# Six-axis arc welding robot with a long arm

**Who needs it, and why**
- Fabrication shops that weld steel frames. They run the cell themselves and repair it with their own fitters.
- Torch cables that hang beside the arm catch on their fixtures, and each stoppage idles two stations.

**What it must do**
- Stand on the floor and reach at least 1,700 mm from the waist axis to the wrist centre.
- Carry 10 kg at the tool flange, besides the torch, and 12 kg of welding equipment on the arm, feeder included.
- Each axis on its own: 150°/s at waist, shoulder and elbow; 300°/s at the three wrist axes.
- Turn 300° at the waist; roll ±180°, bend ±120°, twist ±360°.
- Repeat within ±0.2 mm at the wire tip.
- Put forearm and wrist, torch apart, 600 mm deep into a gap 200 mm wide and 130 mm high.
- Signal to the cell when it faces either side station.

**What it must fit**
- Plinth: four M16 anchors on 340 x 296 mm.
- Tool face: ISO 9409-1-50-4-M6.
- Torch cable: 22 mm thick, 350 A, bent to no less than three diameters while welding.
- Wire feeder: its wire runs 124 mm above its foot.
- Existing controller: 200 V servo supply.

**Life in the shop**
- Spatter, grinding grit, two shifts.
- A knocked torch stops arc and drives, and isn't bent.
- Overrunning waist, shoulder or elbow at full speed may spoil only parts that a fitter renews on site.
- Every motor can be changed, and every gear greased, with the robot on its plinth.
- One crane lift moves it: at most 280 kg with feeder and torch.

**Making it**
- 800 a year.
- The maker machines and assembles industrial machinery. It can't heat-treat aluminium or lap gear teeth.

# The design

## What 1,700 mm and 10 kg ask of the joints

I set the upper arm at 770 mm, the forearm at 960 mm and the shoulder 150 mm ahead of the waist. With the forearm 220 mm above the elbow axis, the reach is 150 + 770 + √(960² + 220²) = 1,905 mm.

The worst static case is the arm stretched out level. With estimated masses, the shoulder holds 9.81 x (24 kg x 0.39 m + 28 x 0.85 + 12 x 0.75 + 15 x 1.42 + 6 x 1.89 + 10 x 1.855) = about 915 N m. These are upper arm, elbow, welding equipment, forearm, wrist with torch, and payload. The same sum about the elbow gives about 290 N m. The bend axis holds 9.81 x (6 x 0.14 + 10 x 0.10) = 18 N m.

## Keeping the torch cable out of the fixture

A cable outside the forearm needs slack for roll. Half a turn round a 96 mm forearm takes π x (96 + 22) / 2 = 185 mm, and that slack is the loop that catches. So the cable runs inside, through a hollow roll spindle, the forearm and a hollow wrist. A stainless guide tube of 28 mm bore keeps it apart from the motor leads. At the wrist it enters over a fixed bell mouth of radius (9² + 34²) / (2 x 9) = 69 mm, just over three diameters.

## The feeder sets the elbow's offset

The feeder belongs straight behind the spindle, so that the wire enters without a bend. The elbow box holds its motor on the elbow axis, and its top is 92 mm above that axis. Add a 4 mm tray and the feeder's 124 mm, and the roll axis lies at 220 mm. A smaller offset would put the feeder's foot into the tray, and then into the box.

## A wrist with a hole through it

A motor in the wrist itself doesn't fit. The barrel is 94 mm across with a 30 mm bore, which leaves 32 mm of wall for a 40 mm motor. So both wrist motors lie in the forearm's front end, and long pinions run to the joint through one side arm.

Two 60 mm motors one above the other would need 120 mm plus two 6 mm walls. That is 132 mm, too high for the gap. I take 40 mm motors of 0.48 N m and gear them down further:

- **Bend:** 62/14 x 51/2 = 112.9 to 1. At 0.56 efficiency that gives 30 N m, rated 29, against 18 needed.
- **Twist:** 62/14 x 33/2 x 48/55 = 63.8 to 1, rated 16 N m.

The first pinion has 14 teeth of module 0.5. It is cut into the motor's 8 mm shaft, since no bored pinion that small has a wall left. The hypoid and bevel gears come as lapped sets, because we can't lap teeth. Shims set each mesh.

One crossed roller bearing, 60 x 90 x 13, carries the bend joint. The roll axis's peak of 160 N m alone loads it with 2 x 160 / 0.0742 = 4.3 kN. With the bend gear's peak on top I estimate 10 kN, and it bears 24.3.

## Waist, shoulder, elbow and roll drives

The waist motor stands beside its axis. On the axis it would block the way up for the harness. A spur pair, 82 to 23, drives a hollow reducer of 36.75 to 1, 131 in all. The 2.5 kW motor gives 8.3 x 131 x 0.8 = 870 N m, all of it for acceleration on a level floor.

The shoulder uses the same motor: 8.3 x 141 x 0.85 = 990 N m against 915. The elbow's 1.2 kW motor would give only 3.6 x 141 x 0.85 = 430 there. At the elbow it gives 3.6 x 126 x 0.85 = 386 N m, rated 380, against 290. These three reducers are bought, with their own main bearings, so the arm hangs on one side of the turret and needs no second cheek.

Roll has a 450 W motor, a spur pair and a 36 to 1 hypoid set, whose offset pinion leaves the spindle's 56 mm bore free. It gives 1.3 x 75.1 x 0.57 = 56 N m, rated 55. The spindle's 8 x 7 x 32 key sees 160 / 0.035 / (24 x 3) = 63 MPa at the peak.

## Iron below, aluminium above

The base is cast iron and the turret ductile iron; neither is swung by shoulder or elbow. Upper arm, elbow housing, forearm root, forearm, wrist housing and wrist body are A356. Sand casting suits 800 a year, and its cores form the closed hollow sections that a die casting's steel cores couldn't leave. The foundry brings these six to T6 before we machine them.

The motor hood and the roll motor's cover are moulded in ABS, with 1.5° of draft. Flat lids, brackets and the feeder's tray are laser-cut, and folded where they need depth. Shafts, hubs and caps are turned. Seal tracks that weld grit can reach are hardened and ground.

## Crashes at the stops and at the torch

Stretched out at full speed and load, the masses above bring ½ x 147 kg m² x 2.88² = 610 J to the waist's stop, 480 J to the shoulder's and 120 J to the elbow's. The motors' rotors, by estimate 0.0012, 0.0012 and 0.00024 kg m², turn 131, 141 and 126 times as fast and add 85, 99 and 18 J. Rigid posts would pass that into castings and gears. So on each axis a pin of soft S235 meets a hard post and bends.

- **Waist:** the 28 mm pin bends at 25 kN, over (610 + 85) / 25 = 28 mm. Its plastic moment is 28³ / 6 x 300 MPa = 1,100 N m, so it leans 695 / 1,100 = 0.63 rad, or 36°, and still overlaps the post by 14 mm.
- **Elbow:** the arm's weight adds up to 290 x 12 / 109 = 32 J while the pin bends, 120 + 18 + 32 = 170 J in all. An 18 mm neck would take 8 x 12 = 96 J, and its buffer couldn't make up the rest. The neck is 22 mm thick, bends at 22³ / 6 x 300 / 37 = 14.4 kN and takes 14.4 x 12 = 173 J. Its sockets see about 130 MPa.
- **Shoulder:** the pin bends at 24 kN over 19 mm and takes 456 J. With 915 x 19 / 150 = 116 J from the arm's weight, 480 + 99 + 116 = 695 J arrive, which leaves 239 J over. The urethane buffer, 21 mm thick, takes at most ½ x 24 x 21 = 252 J, and the weight adds another 128 J meanwhile. A pin for 695 J would push with 695 / 19 = 37 kN and raise the pressure in the arm's socket from 125 to 190 MPa, about where A356 yields. So pin, socket and the turret's posts have to be worked out together.

Shoulder and elbow pins are each held by one screw from the arm's outer side. The waist's slides into its socket and is held by a screw from inside the base, since a pressed pin in a blind socket couldn't be drawn out bent. It stands 4 mm further out than the turret's post: with the waist at -135° it comes out upward, past the turret's edge.

The torch sits on a breakaway mount that trips at 20 N m and opens a contact. Its neck has a dead stainless jacket, 20 x 1.5 mm, with a section modulus of 375 mm³. The trip moment puts 53 MPa in it.

## Leads, hoses and the side stations

The harness rises through a 62 mm bore in the waist, loops to the upper arm under a steel cover, and enters the elbow. The wrist's leads part there at two plug pairs. They twist round the guide tube, in the 13 mm between it and the spindle. No motor lead crosses the bend axis. The torch's break contact passes two slip rings in the cable swivel, so its own lead isn't wound up. Welding leads follow the upper arm outside and reach the feeder from behind.

Two inductive switches of 15 mm range stand beside the base. The turret's stop post passes 3 mm in front of them.

## Building it, and taking it apart again

Base, turret and upper arm go together in that order. The roll spindle is built into the elbow on the press. Forearm root and forearm bolt on from the front, so they come off without disturbing the roll gears. The wrist is a bench assembly on six screws.

Waist and shoulder motors come out under the hood, the elbow's behind its lid, and roll's with its plate. The wrist motors are 124 mm long and their window 108 mm, so the wrist comes off first. The arm must be propped before a shoulder or elbow motor leaves, since the brake leaves with it. A makeshift prop can slip, so the manual has the arm hung from a crane first: the upper arm leaning forward, the forearm level in a sling.

## Check against the brief

- **Reach:** met, 1,905 mm.
- **Payload and equipment:** to be tested. By calculation the shoulder has only 8% in hand, on estimated masses and without the harness and welding leads. All of these must be weighed and the sum repeated; above 990 N m the shoulder needs a stronger motor.
- **Speed:** met, each axis alone: 165°/s at waist and shoulder, 175 at the elbow, 350, 340 and 520 at the wrist. Bend and twist speeds add in the twist motor, so the controller must hold twist plus 55/48 of bend under 630°/s, which is that motor's 6,700 rpm. Above its rated speed each motor's lasting torque falls: from about 120°/s at the shoulder and 159°/s at the bend axis. Full load at full speed is short-time duty.
- **Travel:** met: 340° at the waist, ±200°, ±140° and ±450°.
- **Repeatability:** to be tested. The bevel pair's 0.02 mm of play at 36 mm radius is 0.05 mm at the contact tip, 90 mm off axis. The play of reducers and hypoid sets has yet to be added.
- **Gap:** met. Forearm and wrist are 173 mm wide and 114 mm high over their grease fittings, for more than 700 mm.
- **Station signal:** to be tested. The stop post covers only the top 12 mm of the 40 mm sensing face. If that doesn't switch reliably, the post needs a steel flag that hangs lower.
- **Plinth, tool face, feeder, supply:** met: anchor holes on 340 x 296 mm, four M6 on a 50 mm circle, the wire 220 - 96 = 124 mm above the feeder's foot, 200 V motors.
- **Torch current:** power pin and swivel are rated 350 A. The cable's heat inside the guide tube isn't shown and must be calculated.
- **Torch cable bend:** met over the bell mouth; missed toward the ends of the bend range, where the cable bends tighter. Seams must be taught well inside it. The controller must block the arc beyond the bend angle that gives 66 mm, which has to be measured.
- **Spatter and grit:** to be tested.
- **Two shifts:** not shown. It takes sums for the lives of gears and bearings, and for the motors' heat over a welding cycle.
- **Torch knock:** missed at full speed. The contact stops arc and drives, and the neck bears the trip moment. But the mount gives only 10°, under 0.1 m at the tip, and at its peak torque the waist stops in 695 / 1,500 = 0.46 rad, or 0.9 m at 2 m radius. So near fixtures the controller must hold the tip to 0.7 m/s. That costs cycle time, and the buyer has yet to be asked about it. At 2 m radius the waist then stops in 695 x (0.35 / 2.88)² / 1,500 = 0.007 rad, or 14 mm. The mount's 10° give 0.39 m x 0.175 = 68 mm, which leaves 54 mm, or 77 ms, for contact and controller to answer. That is still to be tested.
- **Overrun:** missed at the shoulder, whose pin takes 456 J of 695. By calculation the waist's pin takes its 695 J. The elbow's isn't shown: 173 J against 170 is too close on estimated masses, and needs a sum with weighed parts and the buffer's share. Still to be tested, both the energy and the renewal of the pins on site.
- **Motor change on the plinth:** met. The wrist motors need a special shaft, so the shop should keep a spare, which fits either axis.
- **Greasing:** met, with a nipple and outlet for all eight chambers. One outlet lies under the roll motor's cover.
- **Mass and lift:** met, 228 kg estimated against 280; the castings may bring it to 250. Two M12 eyes of 340 kg lift it folded, and the front one takes nearly all the weight. Its sling must pull upright: at 45° the eye bears only 240 kg.

## Not yet in the model

- **Holds up release:** a shoulder stop pin for 695 J, with its socket and posts; also the sums left open above.
- **Can follow, before the first seam:** the arc's bend limit and the controller's two speed limits.

design.py (build123d, millimetres) builds the pieces and their assembly, and ends with product, the parts list, where each made piece names the folder of its shop programs. Its other words: bodies: what moves as one, the first standing still; joins: how the copies of a body hold; joints: a tree, each at 0 in the pose drawn; couples: gears, screws, belts and cables; cables: drawn only; order: each copy with the way it comes from, and how far; show: about six seconds of the product at work; stands: false if it is held, hung or bolted down; mounted: what a wall, door or bench holds; carries: the load of its use; yearly: how many are made in a year; spec: the ratings, loads, sizes and flows of such a product; drives: what moves each axis; tools: tool points with their payload; harnesses: wires and cables with their ends, holds and runs, cut to length. Part 1 of 6:

FILE: design.py
"""Six-axis arc welding robot with a long arm and a hollow wrist."""
import math
from collections import namedtuple
from functools import cache

from build123d import *

# ---- Axes. Zero is the upper arm upright and the forearm level.
SHOULDER_AHEAD, SHOULDER_HIGH = 150, 525
UPPER_ARM, ELBOW_OFFSET, FOREARM, FLANGE = 770, 220, 960, 100
POSE = {"J1": 0, "J2": 38, "J3": -5, "J4": 0, "J5": 40, "J6": 0}
RANGE = {"J1": (-170, 170), "J2": (-90, 160), "J3": (-180, 70), "J4": (-200, 200), "J5": (-140, 140), "J6": (-450, 450)}
# J3 counts from the upper arm. Stops meet 1 to 2 degrees beyond the ranges of J1 to J3; J4 to J6 have software limits only.

# Each link's frame: x forward, y to the robot's left, z up.
T0 = Location()
T1 = Rot(0, 0, POSE["J1"])
T2 = T1 * Pos(SHOULDER_AHEAD, 0, SHOULDER_HIGH) * Rot(0, POSE["J2"], 0)
T3 = T2 * Pos(0, 0, UPPER_ARM) * Rot(0, POSE["J3"], 0)
T4 = T3 * Pos(0, 0, ELBOW_OFFSET) * Rot(POSE["J4"], 0, 0)
T5 = T4 * Pos(FOREARM, 0, 0) * Rot(0, POSE["J5"], 0)
T6 = T5 * Rot(POSE["J6"], 0, 0)

# Datum planes within a link. Heights count upward from PLAN, to the robot's right from SIDE, forward from END.
PLAN, SIDE, END = Plane.XY, Plane.XZ, Plane.YZ


def polar(radius, angle, centre=(0, 0)):
    return (centre[0] + radius * math.cos(math.radians(angle)), centre[1] + radius * math.sin(math.radians(angle)))


def circle(pcd, count, start=0, centre=(0, 0)):
    return [polar(pcd / 2, start + 360 * k / count, centre) for k in range(count)]


def grid(us, vs):
    return [(u, v) for u in us for v in vs]


def box(u0, u1, v0, v1, r):
    return [(u0, v0, r), (u1, v0, r), (u1, v1, r), (u0, v1, r)]


def moved(plane, spot, height=0):
    return Plane(plane.from_local_coords((*spot, height)), plane.x_dir, plane.z_dir)


CENTRE = [(0, 0)]
SHOULDER = moved(SIDE, (SHOULDER_AHEAD, SHOULDER_HIGH))  # in the turret
ARM_TOP = moved(SIDE, (0, UPPER_ARM))  # in the upper arm
HEAD = moved(END, (0, ELBOW_OFFSET))  # in the elbow housing
BEND = moved(SIDE, (FOREARM, 0))  # in the wrist housing

# ---- Shop standards
DRAFT = math.tan(math.radians(1.5))
LEAD_IN = 0.5
SEAL_LEAD, SLIM_SEAL_LEAD = (4.5, 4), (3, 2.6)  # ISO 6194: a seal's track ends in a lead-in of 30 degrees; what it takes off the diameter, and its length
PILOT_PLAY, SLIP, PRESS, TIGHT = 0.06, 0.02, 0.08, 0.02
SNUG, SNUG_SEAT, CUP_SEAT = 0.006, 0.01, 0.03  # ISO 286 k5, M7 and R7: a ball bearing on its shaft and in its housing, and a needle cup in aluminium
NIP = 0.1  # a bearing stands this far proud, so that its keeper clamps it
SHIM = 0.5  # shims are picked by thickness, to set each angle gear's mesh
ROLLER_PLAY = 0.01  # ISO 286 g5 and H6: a crossed roller bearing or a shimmed gear takes no interference, and is clamped by its faces
WASHER = {8: (15, 8.4, 1.6), 10: (20, 10.5, 2)}  # ISO 7092, ISO 7089
SEALING_RING, SLEEVE_FLANGE, EARTH_LUG = 1, 1, 1
PITCH = {3: 0.5, 4: 0.7, 5: 0.8, 6: 1, 8: 1.25, 10: 1.5, 12: 1.75}
CLEAR = {3: 3.4, 4: 4.5, 5: 5.5, 6: 6.6, 8: 9, 10: 11, 12: 13.5, 16: 18}
SINK = {3: 6.5, 4: 8, 5: 10, 6: 11, 8: 15, 10: 18, 12: 20}
CAP_HEAD = {3: (5.5, 2.5), 4: (7, 3), 5: (8.5, 4), 6: (10, 5), 8: (13, 6), 10: (16, 8), 12: (18, 10)}  # ISO 4762: head, key
BUTTON_HEAD = {3: (5.7, 2), 4: (7.6, 2.5), 5: (9.5, 3), 6: (10.5, 4)}  # ISO 7380
KEYWAY = {3: (1.8, 1.4), 4: (2.5, 1.8), 5: (3, 2.3), 6: (3.5, 2.8), 8: (4, 3.3)}  # DIN 6885: depth in shaft and hub
COVER_WALL, FACE_MILL = 3, 63
NOTCH_WIDE, NOTCH_DEPTH = 2, 1  # witness marks

# ---- Servo motors and cycloidal reducers in the usual frame sizes
Servo = namedtuple("Servo", "square pilot pcd bolt flange stator brake cap shaft reach")
MAIN_MOTOR = Servo(130, 110, 145, 8, 14, 130, 45, 36, 22, 40)
ELBOW_MOTOR = Servo(90, 80, 100, 6, 10, 105, 38, 30, 16, 32)
ROLL_MOTOR = Servo(60, 50, 70, 4, 7, 72, 30, 20, 11, 30)
WRIST_MOTOR = Servo(40, 30, 46, 4, 5, 80, 26, 18, 8, 26)  # the longest of the 40 mm frame; the pinion is cut in its shaft, whose skin forms the tips
MOTOR_PILOT, MOTOR_SHOULDER, MOTOR_O_RING, PORT_O_RING = 3, 6, 115, 12
MOTOR_KEYS = {MAIN_MOTOR: (6, 23, 25), ELBOW_MOTOR: (5, 19, 20), ROLL_MOTOR: (4, 18, 18)}  # width, middle, length
LARGE_MOTORS, END_WASHER = (MAIN_MOTOR, ELBOW_MOTOR), 1.5
Cycloid = namedtuple("Cycloid", "case pcd bolt bolts pilot body depth carrier bore seal")
SHOULDER_GEAR = Cycloid(224, 204, 8, 16, 184, 160, 26, 150, 30, 40)
ELBOW_GEAR = Cycloid(158, 144, 6, 12, 128, 114, 22, 120, 32, 60)
CASE_FLANGE, CASE_BOLT_SEAT, CARRIER_FACE, RECESS = 25, 17, 36, 6
O_RING_DEPTH, O_RING_WIDTH, O_RING_LAND = 1.6, 2.8, 1.5  # a 2 mm cord is squeezed by a fifth
SHOULDER_INPUT, ELBOW_INPUT = (43.5, 52), (88, 49)  # teeth and screw seat, from the motor's face
BALL_7200, BALL_7904, CENTRE_BEARING = (10, 30, 9), (20, 37, 9), (80, 100, 10)
Taper = namedtuple("Taper", "d outer wide cone cup")
TAPER_30203 = Taper(17, 40, 13.25, 12, 11)
HK1516, CUP_WALL = (15, 21, 16), 0.5

# High-ratio hypoid sets. Their pinions lead by 8 degrees: at a friction of 0.08 they are 0.58 efficient, and they can be driven back up to 0.11
Hypoid = namedtuple("Hypoid", "teeth starts offset inner outer head depth ease hand first")  # first: the angle at which the ring's first gap begins
HYPOID = {"J4": Hypoid(36, 1, 42, 100, 136, 21, 3.5, 0.19, 1, 7.75),
          "J5": Hypoid(51, 2, 22, 63, 86, 14.4, 1.8, 0.14, -1, 5.74),
          "J6": Hypoid(33, 2, 15, 42, 58, 14.4, 1.8, 0.2, 1, 1.31)}
HYPOID_FLANK, ROOT_CLEARANCE, PINION_THREAD = math.tan(math.radians(30)), 0.2, 6

# ---- Base and J1
FOOT_LONG, FOOT_WIDE, FOOT_THICK = 400, 360, 24
ANCHORS = grid((-170, 170), (-148, 148))  # for M16 anchors
JACK_SCREWS = grid((-125, 125), (-160, 160))  # for levelling
DRAINS = circle(230, 4, 45)  # under the reducer's rim
BASE_TOP, BASE_ROOF, BASE_REAR = 272, 242, -215
WAIST_SEAT = BASE_TOP - RECESS
WAIST_CASE, WAIST_CARRIER, WAIST_PILOT, WAIST_BOLT_SEAT, WAIST_O_RINGS = 290, 200, 232, 315, (185, 235)
WAIST_BOLTS = [polar(80, a + b) for a in (60, 180, 300) for b in (-20, 0, 20)]
GUARD_TUBE, GUARD_SEAT, GUARD_BORE, GUARD_TOP = 70, 68, 62, 408
PANEL_THICK = 4
EARTH_SCREW = (-95, -167)
PANEL_FACE = BASE_REAR - PANEL_THICK
PANEL_SCREWS = grid((-104, 104), (24, 122, 220))
SOCKETS, SOCKET_SPANS = [(35, 62), (35, 122)], (103, 83)  # power and signal: bulkhead housings of sizes 16 B and 10 B
SOCKET_SCREWS = [grid((-span / 2, span / 2), (-16, 16)) for span in SOCKET_SPANS]
BATTERY_BOX, BATTERY_SCREWS = (-10, 186), grid((-66, 66), (0,))
FITTING_FLANGE = 4
PANEL_FITTING_SCREWS = [(y + u, z + v) for (y, z), pattern in zip((*SOCKETS, BATTERY_BOX), (*SOCKET_SCREWS, BATTERY_SCREWS)) for u, v in pattern]
CELLS = grid((-40.5, -13.5, 13.5, 40.5), (0,))
# At full speed, reach and load J1 and J2 bring 695 J to their stops, and J3 170 J. On each axis a pin of soft steel meets a strong post, bends and is then renewed:
# J1's at 25 kN over 28 mm, J2's at 24 kN over 19 mm, which is too little yet, J3's at 14.4 kN over 12 mm. The sockets then see 160 MPa in the turret and 130 MPa in aluminium.
STOP_D, STOP_HIGH, STOP_SOCKET, ELBOW_SOCKET, STOP_FIT = 30, 22, 34, 26, 0.05
Fuse = namedtuple("Fuse", "neck room free shank socket screw_seat")  # the neck bends in a counterbore of room x free; the shank slides into its socket
SHOULDER_POST, ELBOW_POST, BUFFER_HIGH = Fuse(30, 62, 40, 50, 45, 195), Fuse(22, 38, 20, 34, 34, 164), 24
WAIST_STOP, WAIST_STOP_D, WAIST_STOP_HIGH, DEEP_SOCKET = 178, 28, 52, 40
WAIST_PIN, WAIST_PIN_SEAT = (-182, 0), 228  # at J1 = -135 degrees the pin comes out upward, past the turret's edge; its screw's head lies under the socket's floor
ZERO_PIN, ZERO_PIN_D = (-176, 36), 8  # a setting pin drops through turret and base at J1's zero
RIB_FACE, PAD_HOLES = 179, grid((-14, 14), (110, 180))  # for the transport brackets
WAIST_INLET, WAIST_INLET_SEAT, WAIST_PASSAGE = (0, 252), -171, (0, 68)
SWITCH_FROM, SWITCH_TO, SWITCH_SQUARE, SWITCH_BRACKET = 196, 308, 40, 8
SWITCH_TOP = SWITCH_BRACKET + SWITCH_SQUARE
SWITCH_SCREWS, BRACKET_SCREWS = [(-15, 238), (15, 298)], grid((-11, 11), (163,))  # EN 50041, 30 x 60
CENTRE_GEAR_AT, CENTRE_GEAR_SCREWS = 360, circle(98, 6)

# Spur gears
Spur = namedtuple("Spur", "module teeth width shift", defaults=[0])  # shift: of the profile, in modules
WAIST_PINION, CENTRE_GEAR = Spur(2, 23, 18), Spur(2, 82, 16)
ROLL_PINION, ROLL_WHEEL = Spur(1, 23, 13), Spur(1, 48, 12)
WRIST_PINION, WRIST_WHEEL = Spur(0.5, 14, 11, 0.3), Spur(0.5, 62, 8)
BACKLASH = 0.06  # every spur pair lies ahead of its reducer, which divides this play by 14 or more
CROSS_GEAR, TWIST_WHEEL = Spur(1.5, 55, 8), Spur(1.5, 48, 8)  # the J6 bevel pair
LAPPED = 0.01  # the backlash in each of these two: 0.05 mm at the wire's tip


def centres(a, b):
    return a.module * ((a.teeth + b.teeth) / 2 + a.shift + b.shift)


# ---- Turret and J2
TURRET_FOOT, TABLE, DECK, CHAMBER_ROOF = 330, 366, 400, 380
TURRET_PARTING, SHOULDER_FACE, SHOULDER_MOTOR_FACE, HOOD_SEAM = 55, 70, -10, -38
WAIST_MOTOR_ANGLE = 100
WAIST_MOTOR = polar(centres(WAIST_PINION, CENTRE_GEAR), WAIST_MOTOR_ANGLE)
TURRET_BOLTS = [polar(128, a) for a in (33, 46, 59, 150, 165, 180, 235, 250, 265, 280, 295, 310)]
TURRET_BOLT_SEAT = 352
FIXTURE_HOLES = [(-125, 120), (100, 122), (10, -144)]  # they hold the casting on the mill
TABLE_SCREWS = [((-10, 342), 165), ((124, 342), 97), ((147, 342), 75)]  # they blank the threads for the user's brackets
RIM_PINS, RIM_PIN_D, RIM_PIN_DEEP, RIM_PIN_HIGH = [polar(153, a) for a in (0, -27, -83)], 8, 10, 18
HOOD_FRONT, HOOD_SCREWS, HOOD_SLEEVE, SLEEVE_HOLE = 236, (555, -33), 9, 9.5  # the screws' height, and the way up the slope from its knee
HOOD_TOE, HOOD_KNEE = (208, 410), (HOOD_FRONT, 495)
SHOULDER_STOP, SHOULDER_BUFFER_ANGLE, SHOULDER_BUFFER = 150, 105, 72
SHOULDER_STOPS = [polar(SHOULDER_STOP, SHOULDER_BUFFER_ANGLE - a) for a in (RANGE["J2"][0] - 21, RANGE["J2"][1] + 21)]
# Two M12 eyes sling the whole robot, folded to J2 = 12, J3 = 70 and J5 = -80 degrees: its centre of mass then hangs under the line between them.
EYE_BOLTS = [((SHOULDER_AHEAD, -30), 648), ((-168, 8), DECK)]
WAIST_OUTLET, WAIST_OUTLET_SEAT = (-58, -16), 402

# ---- Upper arm
ARM_INNER, ARM_PARTING, ARM_CHEEK, ARM_OUTER = 100, 140, 172, 205
ARM_WEB, ARM_BOSS = 150, 192
ARM_BOLTS = [polar(r, a + b) for a in (30, 150, 270) for r, b in ((58, -21), (58, 0), (58, 21), (36, 0))]
ARM_PORTS, ARM_PORT_SEAT = circle(100, 3, 90), 164
ELBOW_PORTS = [(0, 22), (0, -14)]
ARM_MIDDLE = -24
CORE_WINDOWS = (260, 385, 510)
DUCT_FROM, DUCT_TO, DUCT_WIDE, DUCT_HIGH, DUCT_FLANGE, DUCT_SHEET = 185, 590, 56, 32, 17, 1.5
DUCT_SCREWS = grid((ARM_MIDDLE - 38, ARM_MIDDLE + 38), (DUCT_FROM + 12, DUCT_FROM + 34, DUCT_TO - 48, DUCT_TO - 26))
DUCT_TIES = (DUCT_FROM + 22, DUCT_TO - 22)
DUCT_TONGUES = box(-22, 22, DUCT_FROM - 36, DUCT_TO + 42, 6)
DUCT_SLOTS = [box(x - 2, x + 2, y - 8, y + 8, 1.5) for x, y in grid((-12, 12), (*DUCT_TIES, DUCT_FROM - 18, DUCT_TO + 22))]

# ---- Elbow housing, J3 and J4
ELBOW_FACE, ELBOW_MOTOR_FACE, ELBOW_BACK = 70, 35, -150
ELBOW_BOLTS = [polar(50, a + b) for a in (0, 90, 180, 270) for b in (-16, 16)]
ELBOW_BOLT_SEAT = ELBOW_MOTOR_FACE + 11
ELBOW_STOP, ELBOW_BUFFER_AT, ELBOW_BUFFER_ANGLE, ELBOW_BUFFER, ELBOW_DRAINS = 100, 109, -118, 56, [(170, 130), (85, -76)]
ELBOW_POSTS = [polar(ELBOW_STOP, ELBOW_BUFFER_ANGLE + a) for a in (RANGE["J3"][0] - 24.5, RANGE["J3"][1] + 24.5)]
ARM_POSTS = {SHOULDER_POST: polar(SHOULDER_STOP, SHOULDER_BUFFER_ANGLE), ELBOW_POST: polar(ELBOW_BUFFER_AT, ELBOW_BUFFER_ANGLE, (0, UPPER_ARM))}
ELBOW_BOX = [(-62, -136, 10), (76, -136, 8), (76, 98, 8), (-64, 98, 10), (-88, 72, 10), (-88, -110, 10)]
LID_SCREWS = [(-64, -116), (62, -122), (62, 78), (-66, 72)]
WEB_FOOT, WEB_KNEE, WEB_SCREWS = (78, -131), (152, 20), [(66, 14), (37, 26)]
WEB_BOSS, WEB_BOSS_FACE, FLANK_SCREWS = (124, 28), ELBOW_FACE + 8, [((98, 24), ELBOW_FACE + 2), ((172, 96), 66), ((172, 78), 58)]
WEB_EDGE = SIDE.from_local_coords(Vector(WEB_KNEE) - Vector(WEB_FOOT)).normalized()
WEB_FACE = Plane(SIDE.from_local_coords(WEB_FOOT), x_dir=WEB_EDGE, z_dir=(WEB_EDGE.Z, -DRAFT, -WEB_EDGE.X))
FEEDER_PAD, FEEDER_PAD_BOLTS = 92, grid((-50, 10), (-39, 39))
GEARBOX_FLOOR, GEARBOX_ROOF, PLATE_THICK = 68, 96, 8
HEAD_REAR, HEAD_FRONT, CAP_FACE, CAP_WEB, CAP_SEAL, CAP_PILOT = 75, 215, 63, 78, 87.5, 150
CAP_SCREWS = circle(164, 8, 22.5)
ROLL_SEAT, ROLL_SHOULDER, ROLL_BEARING = 150, 200, (70, 100, 16)
CLAMP_SCREWS = circle(112, 6)
ROLL_RING_AT, ROLL_THREAD, ROLL_KEY, ROLL_WHEEL_AT, ROLL_WHEEL_KEY = 113, (98, 111), (8, 132, 32), 78, (5, 87, 12)
ROLL_SHAFT, ROLL_SHAFT_TOP, CAGE_ROOM, PULLER_THREADS = (112, 42), 144, 37, circle(79, 3, 60)
CONE_PROUD = TAPER_30203.wide - TAPER_30203.cup
GEARBOX = (86, 139, 15, 98, 14)
ROLL_MOTOR_AT = polar(centres(ROLL_PINION, ROLL_WHEEL), 90, ROLL_SHAFT)
ROLL_KEEPER, ROLL_KEEPER_SCREWS = 4, circle(49, 4, 45, ROLL_SHAFT)
ROLL_PLATE_SCREWS, ROLL_PLATE_PINS = [(149, 18), (149, 62), (149, 117), (94, 117)], [(149, 38), (118, 117)]
ROLL_COVER_SCREWS = [(201, 30), (201, 125)]
LEAD_WINDOW, WINDOW_D, WINDOW_FACE = (28, -54), 25, 75.7  # the J3 motor's plugs pass it, and go on under the stator
LEAD_RISER, RISER_D, RISER_BUSH, LEAD_RADIUS = (32, 78), 18, 20, 21.5
BAY_PLUGS, BAY_PLUG_AT = {"wrist power": -11, "wrist signal": -31}, (66, 59)  # each pair's x, and their y and z
BAY_TIES = grid((-21,), (22, 110))  # the bridges that the leads are tied to, on both sides of these plugs
LEAD_HOLE, LEAD_HOLE_D = (0, -25), 15
ROLL_PORTS = [(100, 0), (135, 0)]
ROLL_PORT_SEAT = 312
GEARBOX_INLET, GEARBOX_OUTLET = (113, 84), (112, 26)
GUIDE_TUBE, GUIDE_BORE, GUIDE_FROM, GUIDE_TO = 30, 28, 66, 709
GUIDE_BEARING = (34, 16, 42, 2)  # outside, length, flange and its thickness

# ---- Forearm
ROOT_REAR, ROOT_SEAT, ROOT_WEB, ROOT_FRONT = 217, 229, 329, 345
SPINDLE_REAR, SPINDLE_BORE, SPIGOT, SPIGOT_D = 84, 56, 4, 60
SPINDLE_SEALS = (65, 85, 8), (90, 110, 10)  # rear and front; the front one's track goes on as the root's pilot
# Root and forearm are bolted on from the front, each through holes in its own front wall, so that they come off and leave J4 as it is.
SPINDLE_SCREWS, SPINDLE_BOLT_SEAT, ROOT_SCREWS, ROOT_BOLT_SEAT = circle(75, 8), 241, circle(70, 8, 22.5), 365
BULGE_FROM, BULGE_TO, BULGE_FACE, FOREARM_END = 490, 555, 100, 692
BAY_SCREWS = grid((574, 682), (-31, 31))
BAY_RIM = [(BULGE_TO + 2, -30, 6), (BULGE_TO + 14, -43, 6), (FOREARM_END - 1, -43, 4), (FOREARM_END - 1, 43, 4), (BULGE_TO + 14, 43, 6), (BULGE_TO + 2, 30, 6)]
TIE_BAR = 515
WRIST_BOLTS, WRIST_PINS = [(27, 28), (27, -28), (-24, 41), (-24, -41)], [(2, 40), (2, -40)]
SIDE_BOLTS, SIDE_BOLT_SEAT = grid((-90,), (-42.5, 42.5)), 673  # they draw the side arm on from behind
CHANNEL = 50
BAY_WINDOW, GASKET, GASKET_SQUEEZED = (562, 670, -24, 24, 10), 1, 0.8
FOREARM_LID, FOREARM_LID_AT, FOREARM_LID_SCREWS = (598, 672, -58, -10, 6), -51, grid((605, 665), (-51, -17))

# ---- Wrist housing and J5
WRIST_REAR = FOREARM_END + PLATE_THICK
WRIST_BOLT_SEAT, THROAT, WRIST_FACE, WRIST_BOSS, WRIST_RADIUS = 720, 800, 102, 51, 53
WRIST_GEARS_AT, PINION_REAR, PINION_FRONT = 709.5, 726, 908
PINION_SHOULDER = PINION_REAR + 2 * BALL_7200[2]
WRIST_WHEEL_KEY = (3, 718.5, 12)
BEND_PINION_AT, TWIST_PINION_AT = 78, 81
PINION_SHAFTS = [(-BEND_PINION_AT, HYPOID["J5"].offset), (-TWIST_PINION_AT, -HYPOID["J6"].offset)]
SPUR_CHAMBER, SPUR_PORT, SPUR_PORT_SEAT = (-98, -41, -34, 39, 17), (712, -60), 49.5
WRIST_MOTOR_ANGLES = (0, -20)
WRIST_MOTORS = [polar(centres(WRIST_PINION, WRIST_WHEEL), a, p) for a, p in zip(WRIST_MOTOR_ANGLES, PINION_SHAFTS)]
WRIST_MOTOR_SCREWS = [p for m in WRIST_MOTORS for p in circle(WRIST_MOTOR.pcd, 2, 45, m)]
WRIST_KEEPER, WRIST_KEEPER_SCREWS = 4, [(-91, 4.5), (-65, 2), (-58, 30), (-62, -26)]
BEND_RACE_D = 60  # bore
BEND_RACE_OD = 90  # outer diameter
BEND_RACE_B = 13  # width
BEND_RACE_PITCH = 74.2  # rollers' circle
BEND_RACE_ROLLER = 4.9  # roller diameter, about
BEND_RACE_SEAM = 90  # diameter at which the split shows
BEND_BEARING, TWIST_BEARING = (BEND_RACE_D, BEND_RACE_OD, BEND_RACE_B), (50, 66, 8)  # the peak torques of J4 and J5 together put 10 kN on the first, which bears 24
BEND_SEAL, SEAL_RING_AT, BEND_BEARING_END = (70, 78, 4), WRIST_BOSS - 6, WRIST_BOSS + BEND_BEARING[2]
BEND_SHOULDER, BEND_SHOULDER_BORE = 2.5, 82
HUB_FLANGE, HUB_PILOT, BEND_RING_WEB = 44.5, 42, 69
CROSS_BEARINGS, CROSS_GAP = 43, 7
HUB_END = CROSS_BEARINGS + 2 * BALL_7904[2] + CROSS_GAP
CROSS_KEY, CROSS_NUT, CROSS_THREAD = (6, 77.5, 18), 89.5, (17, 1, 95, 89.5)
SEAL_RING_SCREWS, GEAR_COVER_SCREWS, HUB_SCREWS = circle(97, 12, 15), circle(96, 8, 22.5), circle(53, 12)
SIDE_PLATE_SCREWS, WRIST_PORTS = grid((732, 838), (-31, 31)), [(-28, -5), (0, 25)]
LID_THICK, GEAR_CHAMBER = 2, 88
GEAR_COVER_FACE = WRIST_FACE + 3.5

# ---- Wrist body and J6: a foot on the J5 axis and a barrel on the J6 axis, each round one bevel gear
FOOT_INNER, FOOT_FLOOR, FOOT_FACE, FOOT_BORE = 22, 29, 41, 86
FOOT_SCREWS = circle(95, 10)[1:]  # the gears mesh in the gap
BODY_REAR, BODY_FLOOR, BODY_FRONT, BODY_D, BODY_BORE = 26, 33.5, 60, 94, 76
BARREL_PORT, BARREL_PORT_SEAT, FOOT_PORT, FOOT_PORT_SEAT = (43, 0), -45.5, (-28, 0), 22.5
CROSS_HEAD, CROSS_HEAD_AT, CROSS_GEAR_AT, CROSS_GEAR_BORE, CROSS_GEAR_SCREWS = 44, 36, 31, 22, circle(34, 6)
TWIST_WHEEL_BACK, TWIST_WHEEL_BORE, TWIST_WHEEL_D, TWIST_WHEEL_SCREWS, TWIST_SCREW_SEAT = 50, 55, 69, circle(62, 8), 54.5
BELL_MOUTH, BELL_THROAT, BELL_THROAT_AT, BELL_SEAT = 48, 30, 60, 52  # the torch cable bends over it at three diameters' radius
REAR_SEAL, REAR_SEAL_AT, FRONT_SEAL, FRONT_SEAL_AT = (35, 42, 4), 64.5, (58, 66, 4), 88
TWIST_BEARING_AT, NOSE_FRONT, FLANGE_REAR, WRIST_BORE = 74, 87, 63, 30
TWIST_BEARING_END = TWIST_BEARING_AT + TWIST_BEARING[2]
TWIST_HUB_FACE, NOSE_PILOT, NOSE_PILOT_AT = TWIST_BEARING_END - 2.2, 74, TWIST_BEARING_END - 2
NOSE_SCREWS, FLANGE_SCREWS = circle(85, 6, 30), circle(42.5, 8, 22.5)
TOOL_PILOT, TOOL_RECESS, TOOL_BOLTS, TOOL_PIN = 63, 31.5, circle(50, 4, 45), [(0, 25)]  # ISO 9409-1-50-4-M6

# ---- Feeder and torch
TRAY_FROM, TRAY_TO, TRAY_WIDE, TRAY_HIGH, TRAY_SHEET = -150, 28, 120, 44, 4
FEEDER_SCREWS, TRAY_TIES = grid((-138, -102), (-38, 38)), grid((-40, -135), (TRAY_HIGH - 10,))
SWIVEL_REAR, TORCH_REAR, SENSOR_FRONT, TORCH_FLANGE, SLEEVE_END, TORCH_FRONT, TORCH_END = 135, 170, 185, 190, 240, 258, 296
SENSOR_D, SENSOR_BORE, SENSOR_STEP, SENSOR_CASE = 73, 26, 130, 150  # its case is fixed to the flange, and its nose tilts with the torch
SENSOR_WINDOW, SLIP_RING_SOCKET = (SENSOR_CASE + 3, TORCH_REAR), 164
TORCH_D, TORCH_SCREWS, TORCH_PIN = 32, circle(41, 4), [polar(20.5, 20)]
TORCH_CABLE, SWIVEL_D = 22, 24
SLEEVE_D, SLEEVE_TAPER, SLEEVE_TIP, BOOT_REAR, BOOT_WALL = 63, 222, 49, 92, 2.5
BOOT_GRIP = 0.2
REAR_STRAP, FRONT_STRAP, STRAP_THICK = (126, 10), (203, 18), 0.8  # place and width
PLUG_REAR, PLUG_NOSE, PLUG_CONE, PLUG_D, PLUG_SEAL_AT = 224, 15, (234.5, 252), 22, 228  # a taper of 1 in 2.5
NECK_PIN, CUP_D, CUP_BORE, CUP_FLOOR, PLUG_END = 255, 27, 23, 269, 290
NECK_D, NECK_BORE, NECK_FROM, NECK_STRAIGHT, NECK_RADIUS, NECK_ANGLE, NECK_TIP = 16, 9, 258, 148, 70, 42, 36
NECK_THREAD_DEPTH = 14
JACKET_D, JACKET_BORE, JACKET_FROM, JACKET_SHORT, JACKET_THREAD = 20, 17, 271, 4, 12  # it ends short of the live tube
NOZZLE_D, NOZZLE_BORE, NOZZLE_REAR, NOZZLE_THREAD_END, INSULATOR = 24, 16, -15, -2, 15
NECK_END = Plane(Pos(NECK_STRAIGHT, 0, NECK_RADIUS) * Rot(0, -NECK_ANGLE, 0) * Pos(NECK_TIP, 0, -NECK_RADIUS) * END.location)

# ---- Harness clips: their sizes, and for each the screw's place and the way that the bundle runs
P_CLIP_D, LEAD_CLIP_D = 20, 25  # diameter of what it holds: the harness, the welding leads
P_CLIP_W = 15  # width of the steel band
P_CLIP_T = 1  # thickness of the band
P_CLIP_LINER = 1.8  # thickness of the rubber under the band
P_CLIP_BEND = 1.5  # inner radius of the upper leg's bend
P_CLIP_HOLE = 6.4  # screw hole
P_CLIP_SCREW = 8.5  # from the bundle's side to the screw
P_CLIP_END = 16  # from the bundle's side to the legs' end
P_CLIP_RUN = 8.33  # straight rubber on the lower leg
P_CLIP_ARC = 298  # how far the rubber goes round the loop
P_CLIP_WIDE = 17.4  # width over the rubber
CLIP_LEGS, CLIP_SEAT = 2 * P_CLIP_T + 0.2, 64
Clip = namedtuple("Clip", "frame plane height spot turn flip d", defaults=[P_CLIP_D])
CLIPS = [Clip(T0, PLAN, 150, (-105, 21), 90, True),
         Clip(T1, PLAN, 452, (-90, -48), -75, False),
         Clip(T1, PLAN, 372, (-112, -112), 80, False),
         Clip(T2, SIDE, ARM_OUTER, (ARM_MIDDLE + P_CLIP_D / 2 + P_CLIP_SCREW, 160), 0, False),
         Clip(T2, SIDE, ARM_OUTER, (ARM_MIDDLE + P_CLIP_D / 2 + P_CLIP_SCREW, 620), 0, False),
         Clip(T3, PLAN, GEARBOX_FLOOR, (196, -40), 0, True),
         Clip(T1, PLAN, 360, (-66, -144), 80, False, LEAD_CLIP_D)]


# ======== Outlines and bodies
def belt(wheels, inset=0):
    """The outline of a belt laid anticlockwise round wheels (u, v, radius); a negative radius presses it in from outside."""
    wheels = [(Vector(u, v), r - inset) for u, v, r in wheels]
    normals = []
    for (a, ra), (b, rb) in zip(wheels, wheels[1:] + wheels[:1]):
        normals.append(math.atan2((b - a).Y, (b - a).X) - math.acos((ra - rb) / (b - a).length))
    edges = []
    for k, (centre, r) in enumerate(wheels):
        sweep = (normals[k] - normals[k - 1]) % math.tau - (math.tau if r < 0 else 0)
        ways = [Vector(math.cos(t), math.sin(t)) for t in (normals[k - 1], normals[k - 1] + sweep / 2, normals[k])]
        after, r_after = wheels[(k + 1) % len(wheels)]
        edges += [Edge.make_three_point_arc(*(centre + w * r for w in ways)), Edge.make_line(centre + ways[2] * r, after + ways[2] * r_after)]
    return Face(Wire(edges))


def outline(corners, inset=0):
    """A polygon through corners (u, v, radius), anticlockwise, with its sides moved in by inset."""
    wheels = []
    for k, (u, v, r) in enumerate(corners):
        here = Vector(u, v)
        a, b = (here - Vector(*corners[k - 1][:2])).normalized(), (Vector(*corners[(k + 1) % len(corners)][:2]) - here).normalized()
        r = max(r - inset, 1) if a.cross(b).Z > 0 else -max(r + inset, 1)
        centre = here + Vector(-a.Y - b.Y, a.X + b.X) * ((r + inset) / (1 + a.dot(b)))
        wheels.append((centre.X, centre.Y, r))
    return belt(wheels)


def octagon(right, left, half, right_bevel, left_bevel, r=6):
    """A bevelled section across the forearm; its sides rise to the parting line."""
    a, b = (half - right_bevel) * DRAFT, (half - left_bevel) * DRAFT
    lower = [(-right + a, right_bevel - half, r), (right_bevel - right, -half, r), (left - left_bevel, -half, r), (left - b, left_bevel - half, r)]
    return [(-right, 0, 20), *lower, (left, 0, 20), *[(u, -v, r) for u, v, r in reversed(lower)]]


def lofted(plane, levels, first=0, last=0):
    """A solid through (height, outline), with the edges of its first and last face rounded."""
    with BuildPart() as body:
        loft([plane.offset(h) * face for h, face in levels], ruled=True)
        for (h, _), radius in ((levels[0], first), (levels[-1], last)):
            if radius:
                fillet([e for e in body.edges() if all(abs(plane.to_local_coords(e @ t).Z - h) < 1e-4 for t in (0, 0.5, 1))], radius)
    return body.part


def drafted(plane, corners, start, parting, end, first=0, last=0, inset=0):
    """A prism from start to end that is widest at its parting."""
    heights = sorted({start, parting, end}, reverse=start > end)
    return lofted(plane, [(h, outline(corners, inset + abs(h - parting) * DRAFT)) for h in heights], first, last)


def revolved(plane, points, spot=(0, 0)):
    """A solid of revolution about the plane's normal, through (diameter, height)."""
    with BuildPart() as body:
        with BuildSketch(Plane.XZ):
            with BuildLine():
                Polyline([(d / 2, h) for d, h in points], close=True)
            make_face()
        revolve(axis=Axis.Z)
    return moved(plane, spot) * body.part


def rod(plane, d, start, end, spot=(0, 0), end_d=None):
    return revolved(plane, [(0, start), (d, start), (end_d or d, end), (0, end)], spot)


def prism(plane, face, start, end):
    return Solid.extrude(plane.offset(start) * face, plane.z_dir * (end - start))


def block(x0, x1, y0, y1, z0, z1):
    return Solid.make_box(x1 - x0, y1 - y0, z1 - z0, Plane((x0, y0, z0)))


def cut(*solids):
    add(list(solids), mode=Mode.SUBTRACT)


# ======== Machined features. Each starts at a height on a datum plane and ends at another, and is entered in the feature table.
Feature = namedtuple("Feature", "kind plane start end spots d more")
FEATURES = []


def feature(kind, plane, start, end, spots, d, profile, **more):
    FEATURES.append(Feature(kind, plane, start, end, spots, d, more))
    way = math.copysign(1, end - start)
    tool = revolved(PLAN, [(dia, start + way * depth) for dia, depth in profile])
    cut(*[moved(plane, spot) * tool for spot in spots])


def bored(plane, start, end, d, spots=CENTRE):
    deep = abs(end - start)
    feature("bore", plane, start, end, spots, d, [(0, 0), (d, 0), (d, deep), (0, deep)])


def seat(plane, start, end, d, spots=CENTRE):
    """An H7 bore with its lead-in."""
    deep = abs(end - start)
    feature("seat", plane, start, end, spots, d, [(0, 0), (d + 2 * LEAD_IN, 0), (d, LEAD_IN), (d, deep), (0, deep)])


def deep_seat(plane, start, end, d, spots):
    """A reamed seat at the end of a drilled bore, which guides the reamer; the drill's point leaves its lead-in."""
    deep = abs(end - start)
    feature("deep_seat", plane, start, end, spots, d, [(0, 0), (d, 0), (d, deep), (0, deep)])


def spigot(plane, start, end, d, clear):
    """A pilot with its lead-in; the face round it is cut back out to clear."""
    deep = abs(end - start)
    feature("spigot", plane, start, end, CENTRE, d, [(d - 2 * LEAD_IN, 0), (clear, 0), (clear, deep), (d, deep), (d, LEAD_IN)], clear=clear)


def back_faced(plane, start, end, d, bore):
    """A face behind a wall, cut through the wall's bore."""
    deep = abs(end - start)
    feature("back_face", plane, start, end, CENTRE, d, [(0, 0), (d, 0), (d, deep), (0, deep)], bore=bore)


def sunk(plane, start, end, d, spots):
    """A counterbore or spot face."""
    deep = abs(end - start)
    feature("sink", plane, start, end, spots, d, [(0, 0), (d, 0), (d, deep), (0, deep)])


def drilled(plane, start, end, d, spots):
    deep = abs(end - start)
    feature("drill", plane, start, end, spots, d, [(0, 0), (d, 0), (d, deep), (0, deep + 0.3 * d)])


def countersunk(plane, start, end, d, spots):
    feature("countersink", plane, start, end, spots, d, [(0, 0), (d, 0), (0, d / 2)])


def reamed(plane, start, end, d, spots):
    deep, core = abs(end - start), d - 0.2
    feature("ream", plane, start, end, spots, d, [(0, 0), (d, 0), (d, deep), (core, deep), (core, deep + 1), (0, deep + 1 + 0.3 * core)], core=core, under=1)


def tapped(plane, start, end, d, spots, pitch=None):
    pitch = pitch or PITCH[d]
    deep, core, under = abs(end - start), round(d - pitch + 0.01, 1), 2 * pitch
    feature("tap", plane, start, end, spots, d, [(0, 0), (d, 0), (d, deep), (core, deep), (core, deep + under), (0, deep + under + 0.3 * core)], core=core, under=under, pitch=pitch)


def pocket(plane, start, end, u0, u1, v0, v1, r):
    FEATURES.append(Feature("pocket", plane, start, end, [(u0, v0), (u1, v1)], 2 * r, {}))
    with BuildSketch() as shape:
        with Locations(((u0 + u1) / 2, (v0 + v1) / 2)):
            if min(u1 - u0, v1 - v0) > 2 * r:
                RectangleRounded(u1 - u0, v1 - v0, r)
            else:
                SlotOverall(max(u1 - u0, v1 - v0), 2 * r, rotation=0 if u1 - u0 > v1 - v0 else 90)
    cut(prism(plane, shape.face(), start, end))


def grease_port(plane, start, face, end, spots):
    """M10 x 1 with its spot face."""
    sunk(plane, start, face, 18, spots)
    tapped(plane, face, end, 10, spots, 1)


def notch(plane, start, end, a, b):
    """A witness mark from a to b. Its mate on the next link lines up with it at the axis's zero."""
    (u0, u1), (v0, v1), r = sorted((a[0], b[0])), sorted((a[1], b[1])), NOTCH_WIDE / 2
    pocket(plane, start, end, u0 - r, u1 + r, v0 - r, v1 + r, r)


def stepped(start, steps, side, edge):
    """(diameter, height) along steps of (diameter, to) or (diameter, to, diameter there); outside corners are chamfered."""
    points = []
    for k, (d, to, *cone) in enumerate(steps):
        last = cone[0] if cone else d
        drop_before = side * (d - points[-1][0]) if points else math.inf
        drop_after = side * (last - steps[k + 1][0]) if k + 1 < len(steps) else math.inf
        if side < 0 and d < 10 and 0 < k < len(steps) - 1:  # a drilled passage
            drop_before = drop_after = 0
        first_corner = [(d - 2 * side * edge, start), (d, start + edge)] if drop_before > 3 * edge > 0 and not cone else [(d, start)]
        last_corner = [(last, to - edge), (last - 2 * side * edge, to)] if drop_after > 3 * edge > 0 and not cone else [(last, to)]
        points += [p for p in first_corner + last_corner if not points or p != points[-1]]
        start = to
    return points


def bell_radius(mouth, throat):
    """Of the arc from (diameter, height) at a mouth that runs out along the bore at its throat."""
    rise, run = (mouth[0] - throat[0]) / 2, throat[1] - mouth[1]
    return (rise ** 2 + run ** 2) / 2 / rise


def turned(start, outside, inside=(), edge=LEAD_IN, bell=False):
    """A turned body along z; with bell, the cone that its bore starts with is an arc."""
    outer = stepped(start, outside, 1, edge)
    inner = stepped(start, inside, -1, edge) if inside else [(0, start), (0, outside[-1][1])]
    FEATURES.append(Feature("turn", PLAN, start, outside[-1][1], CENTRE, max(d for d, _ in outer), {"outer": outer, "inner": inner, "bell": inner[:2] * bell}))
    corners = [(d / 2, h) for d, h in [inner[0], *outer, *inner[:0:-1]]]
    with BuildSketch(Plane.XZ) as section:
        with BuildLine():
            Polyline(corners, close=not bell)
            if bell:
                TangentArc(corners[-1], corners[0], tangent=(0, -1))
        make_face()
    revolve(section.sketch, Axis.Z)


def tooth_gap(module, teeth, over, backlash=BACKLASH, shift=0):
    """One gap between involute teeth of 20 degrees, about the +u axis, from the root to over the tip."""
    pitch, angle = module * teeth / 2, math.radians(20)
    base, root = pitch * math.cos(angle), pitch - (1.25 - shift) * module

    def half(r):
        a = math.acos(min(base / r, 1))
        return (math.pi / 2 - 2 * shift * math.tan(angle)) / teeth + backlash / 2 / pitch + math.tan(a) - a - math.tan(angle) + angle

    low, tip = max(base, root + 0.2 * module), pitch + (1 + shift) * module + over
    left, right = ([polar(r, side * math.degrees(half(r))) for r in (root, low, (low + tip) / 2, tip)] for side in (1, -1))
    with BuildSketch() as gap:
        with BuildLine():
            Polyline(left[1], left[0], right[0], right[1])
            ThreePointArc(*right[1:])
            Polyline(right[3], (tip + 0.5, 0), left[3])
            ThreePointArc(*left[:0:-1])
        make_face()
    return gap.face()


def hobbed(gear, start):
    """Cuts the teeth; one of them points along +x."""
    FEATURES.append(Feature("hob", PLAN, start, start + gear.width, CENTRE, 0, {"gear": gear}))
    tool = prism(PLAN, tooth_gap(gear.module, gear.teeth, 0.1, shift=gear.shift), start, start + gear.width)
    cut(*[Rot(0, 0, 360 * (k + 0.5) / gear.teeth) * tool for k in range(gear.teeth)])


def tip_circle(gear):
    return gear.module * (gear.teeth + 2)


def broached(bore, key, start, end):
    """A hub's keyway, toward +x."""
    FEATURES.append(Feature("broach", PLAN, start, end, CENTRE, key, {"to": bore / 2 + KEYWAY[key][1]}))
    cut(block(0, bore / 2 + KEYWAY[key][1], -key / 2, key / 2, start, end))


def key_seat(shaft, key, middle, length):
    """A shaft's keyway, toward +x."""
    pocket(END, shaft / 2 + 0.2, shaft / 2 - KEYWAY[key][0], -key / 2, key / 2, middle - length / 2, middle + length / 2, key / 2)


# ======== Castings: each is its skin, less its cores, with the machined features
@cache
def base_skin():
    """Round in front and square behind, on a flat foot."""
    with BuildPart() as skin:
        add(drafted(PLAN, box(-FOOT_LONG / 2, FOOT_LONG / 2, -FOOT_WIDE / 2, FOOT_WIDE / 2, 22), 0, 0, FOOT_THICK, last=3))
        add(revolved(PLAN, [(0, 4), (336, 4), (322, BASE_TOP - 5), (312, BASE_TOP), (0, BASE_TOP)]))
        fillet([e for e in skin.edges(Select.LAST).filter_by(GeomType.CIRCLE) if e.radius > 160 and abs(e.arc_center.Z - FOOT_THICK) < 0.1], 7)
        add(drafted(PLAN, box(BASE_REAR - 8, -90, -124, 124, 12), 0, 0, 244, last=8) & block(BASE_REAR, 0, -200, 200, 0, 300))
        add(drafted(PLAN, box(-30, 30, -RIB_FACE, RIB_FACE, 10), 0, 0, BASE_TOP))
        add(drafted(PLAN, box(-WAIST_STOP - 32, -120, -52, 52, 20), 236, 236, BASE_TOP))
        add([Rot(0, 0, turn) * lofted(PLAN, [(h, outline(box(150, toe, -half, half, 4))) for h, toe, half in ((FOOT_THICK - 2, 206, 8), (110, 163, 5.5))]) for turn in (-24, 24)])  # gussets
    return skin.part


@cache
def base_core():
    with BuildPart() as core:
        add(revolved(PLAN, [(0, -30), (290, -30), (294, -3), (292, 22), (312, 40), (302, BASE_ROOF - 14), (276, BASE_ROOF), (0, BASE_ROOF)]))
        add(prism(END, outline(box(-106, 106, 26, 226, 14)), BASE_REAR + 16, -80))
        add(prism(END, outline(box(-92, 92, 34, 210, 12)), BASE_REAR - 30, -100))
        add(rod(PLAN, 60, BASE_ROOF - 5, BASE_TOP + 25, end_d=56))
        cut(revolved(PLAN, [(126, BASE_ROOF + 1), (140, BASE_ROOF - 7), (180, BASE_ROOF - 7), (194, BASE_ROOF + 1)]))  # keeps the reducer's bolt holes blind
        cut(rod(PLAN, 24, CLIPS[0].height, BASE_ROOF + 1, CLIPS[0].spot, 34))
    return core.part


def make_base():
    with BuildPart() as base:
        add(base_skin())
        cut(base_core())
        seat(PLAN, BASE_TOP, WAIST_SEAT, WAIST_CARRIER)
        seat(PLAN, WAIST_SEAT, BASE_ROOF - 1, GUARD_SEAT)
        tapped(PLAN, WAIST_SEAT, WAIST_SEAT - 19, 12, WAIST_BOLTS)
        drilled(PLAN, BASE_TOP, BASE_ROOF - 1, 8.5, DRAINS)
        tapped(PLAN, BASE_TOP, BASE_TOP - 15, 6, [(x, side * y) for x, y in BRACKET_SCREWS for side in (-1, 1)])
        seat(PLAN, BASE_TOP, BASE_TOP - DEEP_SOCKET, WAIST_STOP_D, [WAIST_PIN])
        drilled(PLAN, BASE_TOP - DEEP_SOCKET, WAIST_PIN_SEAT - 3, CLEAR[8], [WAIST_PIN])
        back_faced(moved(PLAN, WAIST_PIN), WAIST_PIN_SEAT, WAIST_PIN_SEAT - 3, SINK[8], CLEAR[8])
        reamed(PLAN, BASE_TOP, BASE_TOP - 12, ZERO_PIN_D, [ZERO_PIN])
        drilled(PLAN, WAIST_SEAT, WAIST_INLET[1], 6, [WAIST_PASSAGE])
        grease_port(SIDE, WAIST_INLET_SEAT - 3, WAIST_INLET_SEAT, WAIST_INLET_SEAT + 10, [WAIST_INLET])
        drilled(SIDE, WAIST_INLET_SEAT, -WAIST_PASSAGE[1], 9, [WAIST_INLET])
        for side in (1, -1):
            tapped(SIDE, side * (RIB_FACE - 2), side * (RIB_FACE - 20), 10, PAD_HOLES)
        sunk(PLAN, FOOT_THICK, FOOT_THICK - 2, 34, ANCHORS)
        tapped(PLAN, FOOT_THICK, FOOT_THICK - 14, 6, [EARTH_SCREW])
        drilled(PLAN, 0, FOOT_THICK, CLEAR[16], ANCHORS)
        tapped(PLAN, -4, FOOT_THICK + 3, 10, JACK_SCREWS)
        tapped(PLAN, CLIPS[0].height, CLIPS[0].height + 14, 6, [CLIPS[0].spot])
        tapped(END, BASE_REAR, BASE_REAR + 11, 5, PANEL_SCREWS)
    return base.part


def shoulder_section(rear, front, top, r_rear, r_front, knee, toe):
    return outline([(rear - 12, TURRET_FOOT - 6, 4), (toe, TURRET_FOOT - 6, 4), (front, knee, 90), (front, top, r_front), (rear, top, r_rear)])


# The hood's front wall and the slope under it lean with its draft; a lug of the turret lies behind each.
HOOD_WALL = Plane((HOOD_FRONT, -HOOD_SEAM + 2, 0), x_dir=(-DRAFT, 1, 0), z_dir=(1, DRAFT, 0))
HOOD_LEAN = math.degrees(math.atan2(HOOD_KNEE[0] - HOOD_TOE[0], HOOD_KNEE[1] - HOOD_TOE[1]))
DOWN_THE_SLOPE = Pos(HOOD_FRONT, 0, HOOD_KNEE[1]) * Rot(0, HOOD_LEAN, 0) * Pos(-HOOD_FRONT, 0, 0)
HOOD_SPOTS = [(wall, (14, height)) for wall, height in zip((HOOD_WALL, Plane(DOWN_THE_SLOPE * HOOD_WALL.location)), HOOD_SCREWS)]
HOOD_EAR = (-152, 52)

def hood_lug(back, height, half):
    return lofted(SIDE, [(h, outline(box(back + lean, HOOD_FRONT - COVER_WALL - (HOOD_SEAM - 2 - h) * DRAFT, height - half + lean, height + half - lean, 2)))
                         for h, lean in ((0, 0), (HOOD_SEAM - 28, 1.8))])


@cache
def turret_skin():
    table = [(176, -55, 40), (172, 62, 150), (80, 174, 150), (-115, 174, 70), (-186, 70, 90), (-200, -55, 20), (-140, -160, 90), (60, -172, 150)]
    roof = [(-200, 300, 1), (200, 300, 1), (200, TABLE - 255 * DRAFT, 1), (-TURRET_PARTING, TABLE, 20), (-200, TABLE - 145 * DRAFT, 1)]
    decks = [box(-100, 52, 345, DECK + 7, 3), box(-168, -134, 345, DECK + 7, 3)]
    relief = [(104, 368, 8), (186, 368, 8), (204, 424, 8), (66, 424, 8), (66, 404, 8)]
    stop_boss = SHOULDER_FACE - STOP_SOCKET - 6
    with BuildPart() as skin:
        add(lofted(SIDE, [(SHOULDER_FACE + 2, shoulder_section(33, 267, 642, 112, 112, 478, 199)),
                          (TURRET_PARTING, shoulder_section(28, 272, 647, 106, 111, 474, 203)),
                          (SHOULDER_MOTOR_FACE + 20, shoulder_section(46, 254, 642, 75, 80, 474, 201)),
                          (HOOD_SEAM, shoulder_section(58, HOOD_FRONT, 637, 50, 45, 478, 186))]))
        cut(lofted(SIDE, [(h, outline([(0, 412, 5), (200, 412, 14), (222, 470, 40), (222, 622, 32), (0, 622, 5)], inset))
                          for h, inset in ((SHOULDER_MOTOR_FACE + 3, 1), (HOOD_SEAM - 1, 0))]))
        add(drafted(SHOULDER, box(-66, 66, -66, 66, 14), 10, 10, SHOULDER_MOTOR_FACE - 3))
        add([hood_lug(219, HOOD_SCREWS[0], 25), DOWN_THE_SLOPE * hood_lug(225, HOOD_SCREWS[1], 13)])
        add(lofted(PLAN, [(h, outline(table, inset)) for h, inset in ((TURRET_FOOT - 5, 0), (352, 0), (TABLE + 1, 12))]) & prism(END, outline(roof), -250, 250))
        add([drafted(SIDE, deck, TURRET_PARTING + 5, TURRET_PARTING, -76) for deck in decks])
        add(drafted(SIDE, box(-92, 55, 342, DECK + 8, 3), TURRET_PARTING, TURRET_PARTING, -172))
        add(lofted(SIDE, [(h, outline(box(-half, half, 350, top, 8))) for h, half, top in ((TURRET_PARTING, 92, 394), (86, 62, 391), (101, 24, 386))]))  # over the centre gear
        add(drafted(SIDE, [(-62, 350, 5), (70, 350, 5), (70, 560, 5), (-18, 512, 24)], SHOULDER_FACE + 2, TURRET_PARTING, 42, last=4))
        add(drafted(SIDE, [(-118, 355, 4), (-66, 355, 4), (-74, CLIPS[1].height + 3, 4), (-106, CLIPS[1].height + 3, 4)], 66, TURRET_PARTING, 37))
        add(drafted(SIDE, box(-132, -94, 350, CLIPS[2].height + 4, 4), 123, TURRET_PARTING, TURRET_PARTING))
        add(drafted(SIDE, box(-188, -150, 345, DECK + 7, 3), TURRET_PARTING + 5, TURRET_PARTING, -27))
        add(drafted(SHOULDER, box(-20, 20, 100, 126, 5), TURRET_PARTING + 3, TURRET_PARTING, 12))
        add(rod(SHOULDER, 52, TURRET_PARTING, stop_boss, SHOULDER_STOPS[0], 46))
        cut(drafted(SIDE, relief, stop_boss, -46, -46, first=4), drafted(SIDE, box(-58, 22, 346, 388, 8), -140, -180, -180, first=4))
        add(lofted(SIDE, [(h, outline(box(20, side, 350, top, 8))) for h, side, top in ((TURRET_PARTING, 105, 394), (-32, 102, 391.5), (-62, 83, 390.5), (-92, 50, 389.5))]))  # over the centre gear's far side
        split(bisect_by=PLAN.offset(TURRET_FOOT))
    return skin.part


@cache
def turret_cores():
    """The two gear chambers."""
    waist = revolved(PLAN, [(0, 305), (222, 305), (222, 344), (184, 349), (180, CHAMBER_ROOF - 3), (64, CHAMBER_ROOF - 3), (64, DECK + 25), (0, DECK + 25)])
    shoulder = revolved(SHOULDER, [(0, SHOULDER_FACE + 30), (174, SHOULDER_FACE + 30), (177, TURRET_PARTING), (175, 24), (160, 14), (100, 14), (96, -45), (0, -45)])
    return [waist + rod(PLAN, 58, 342, DECK + 25, WAIST_MOTOR), shoulder]
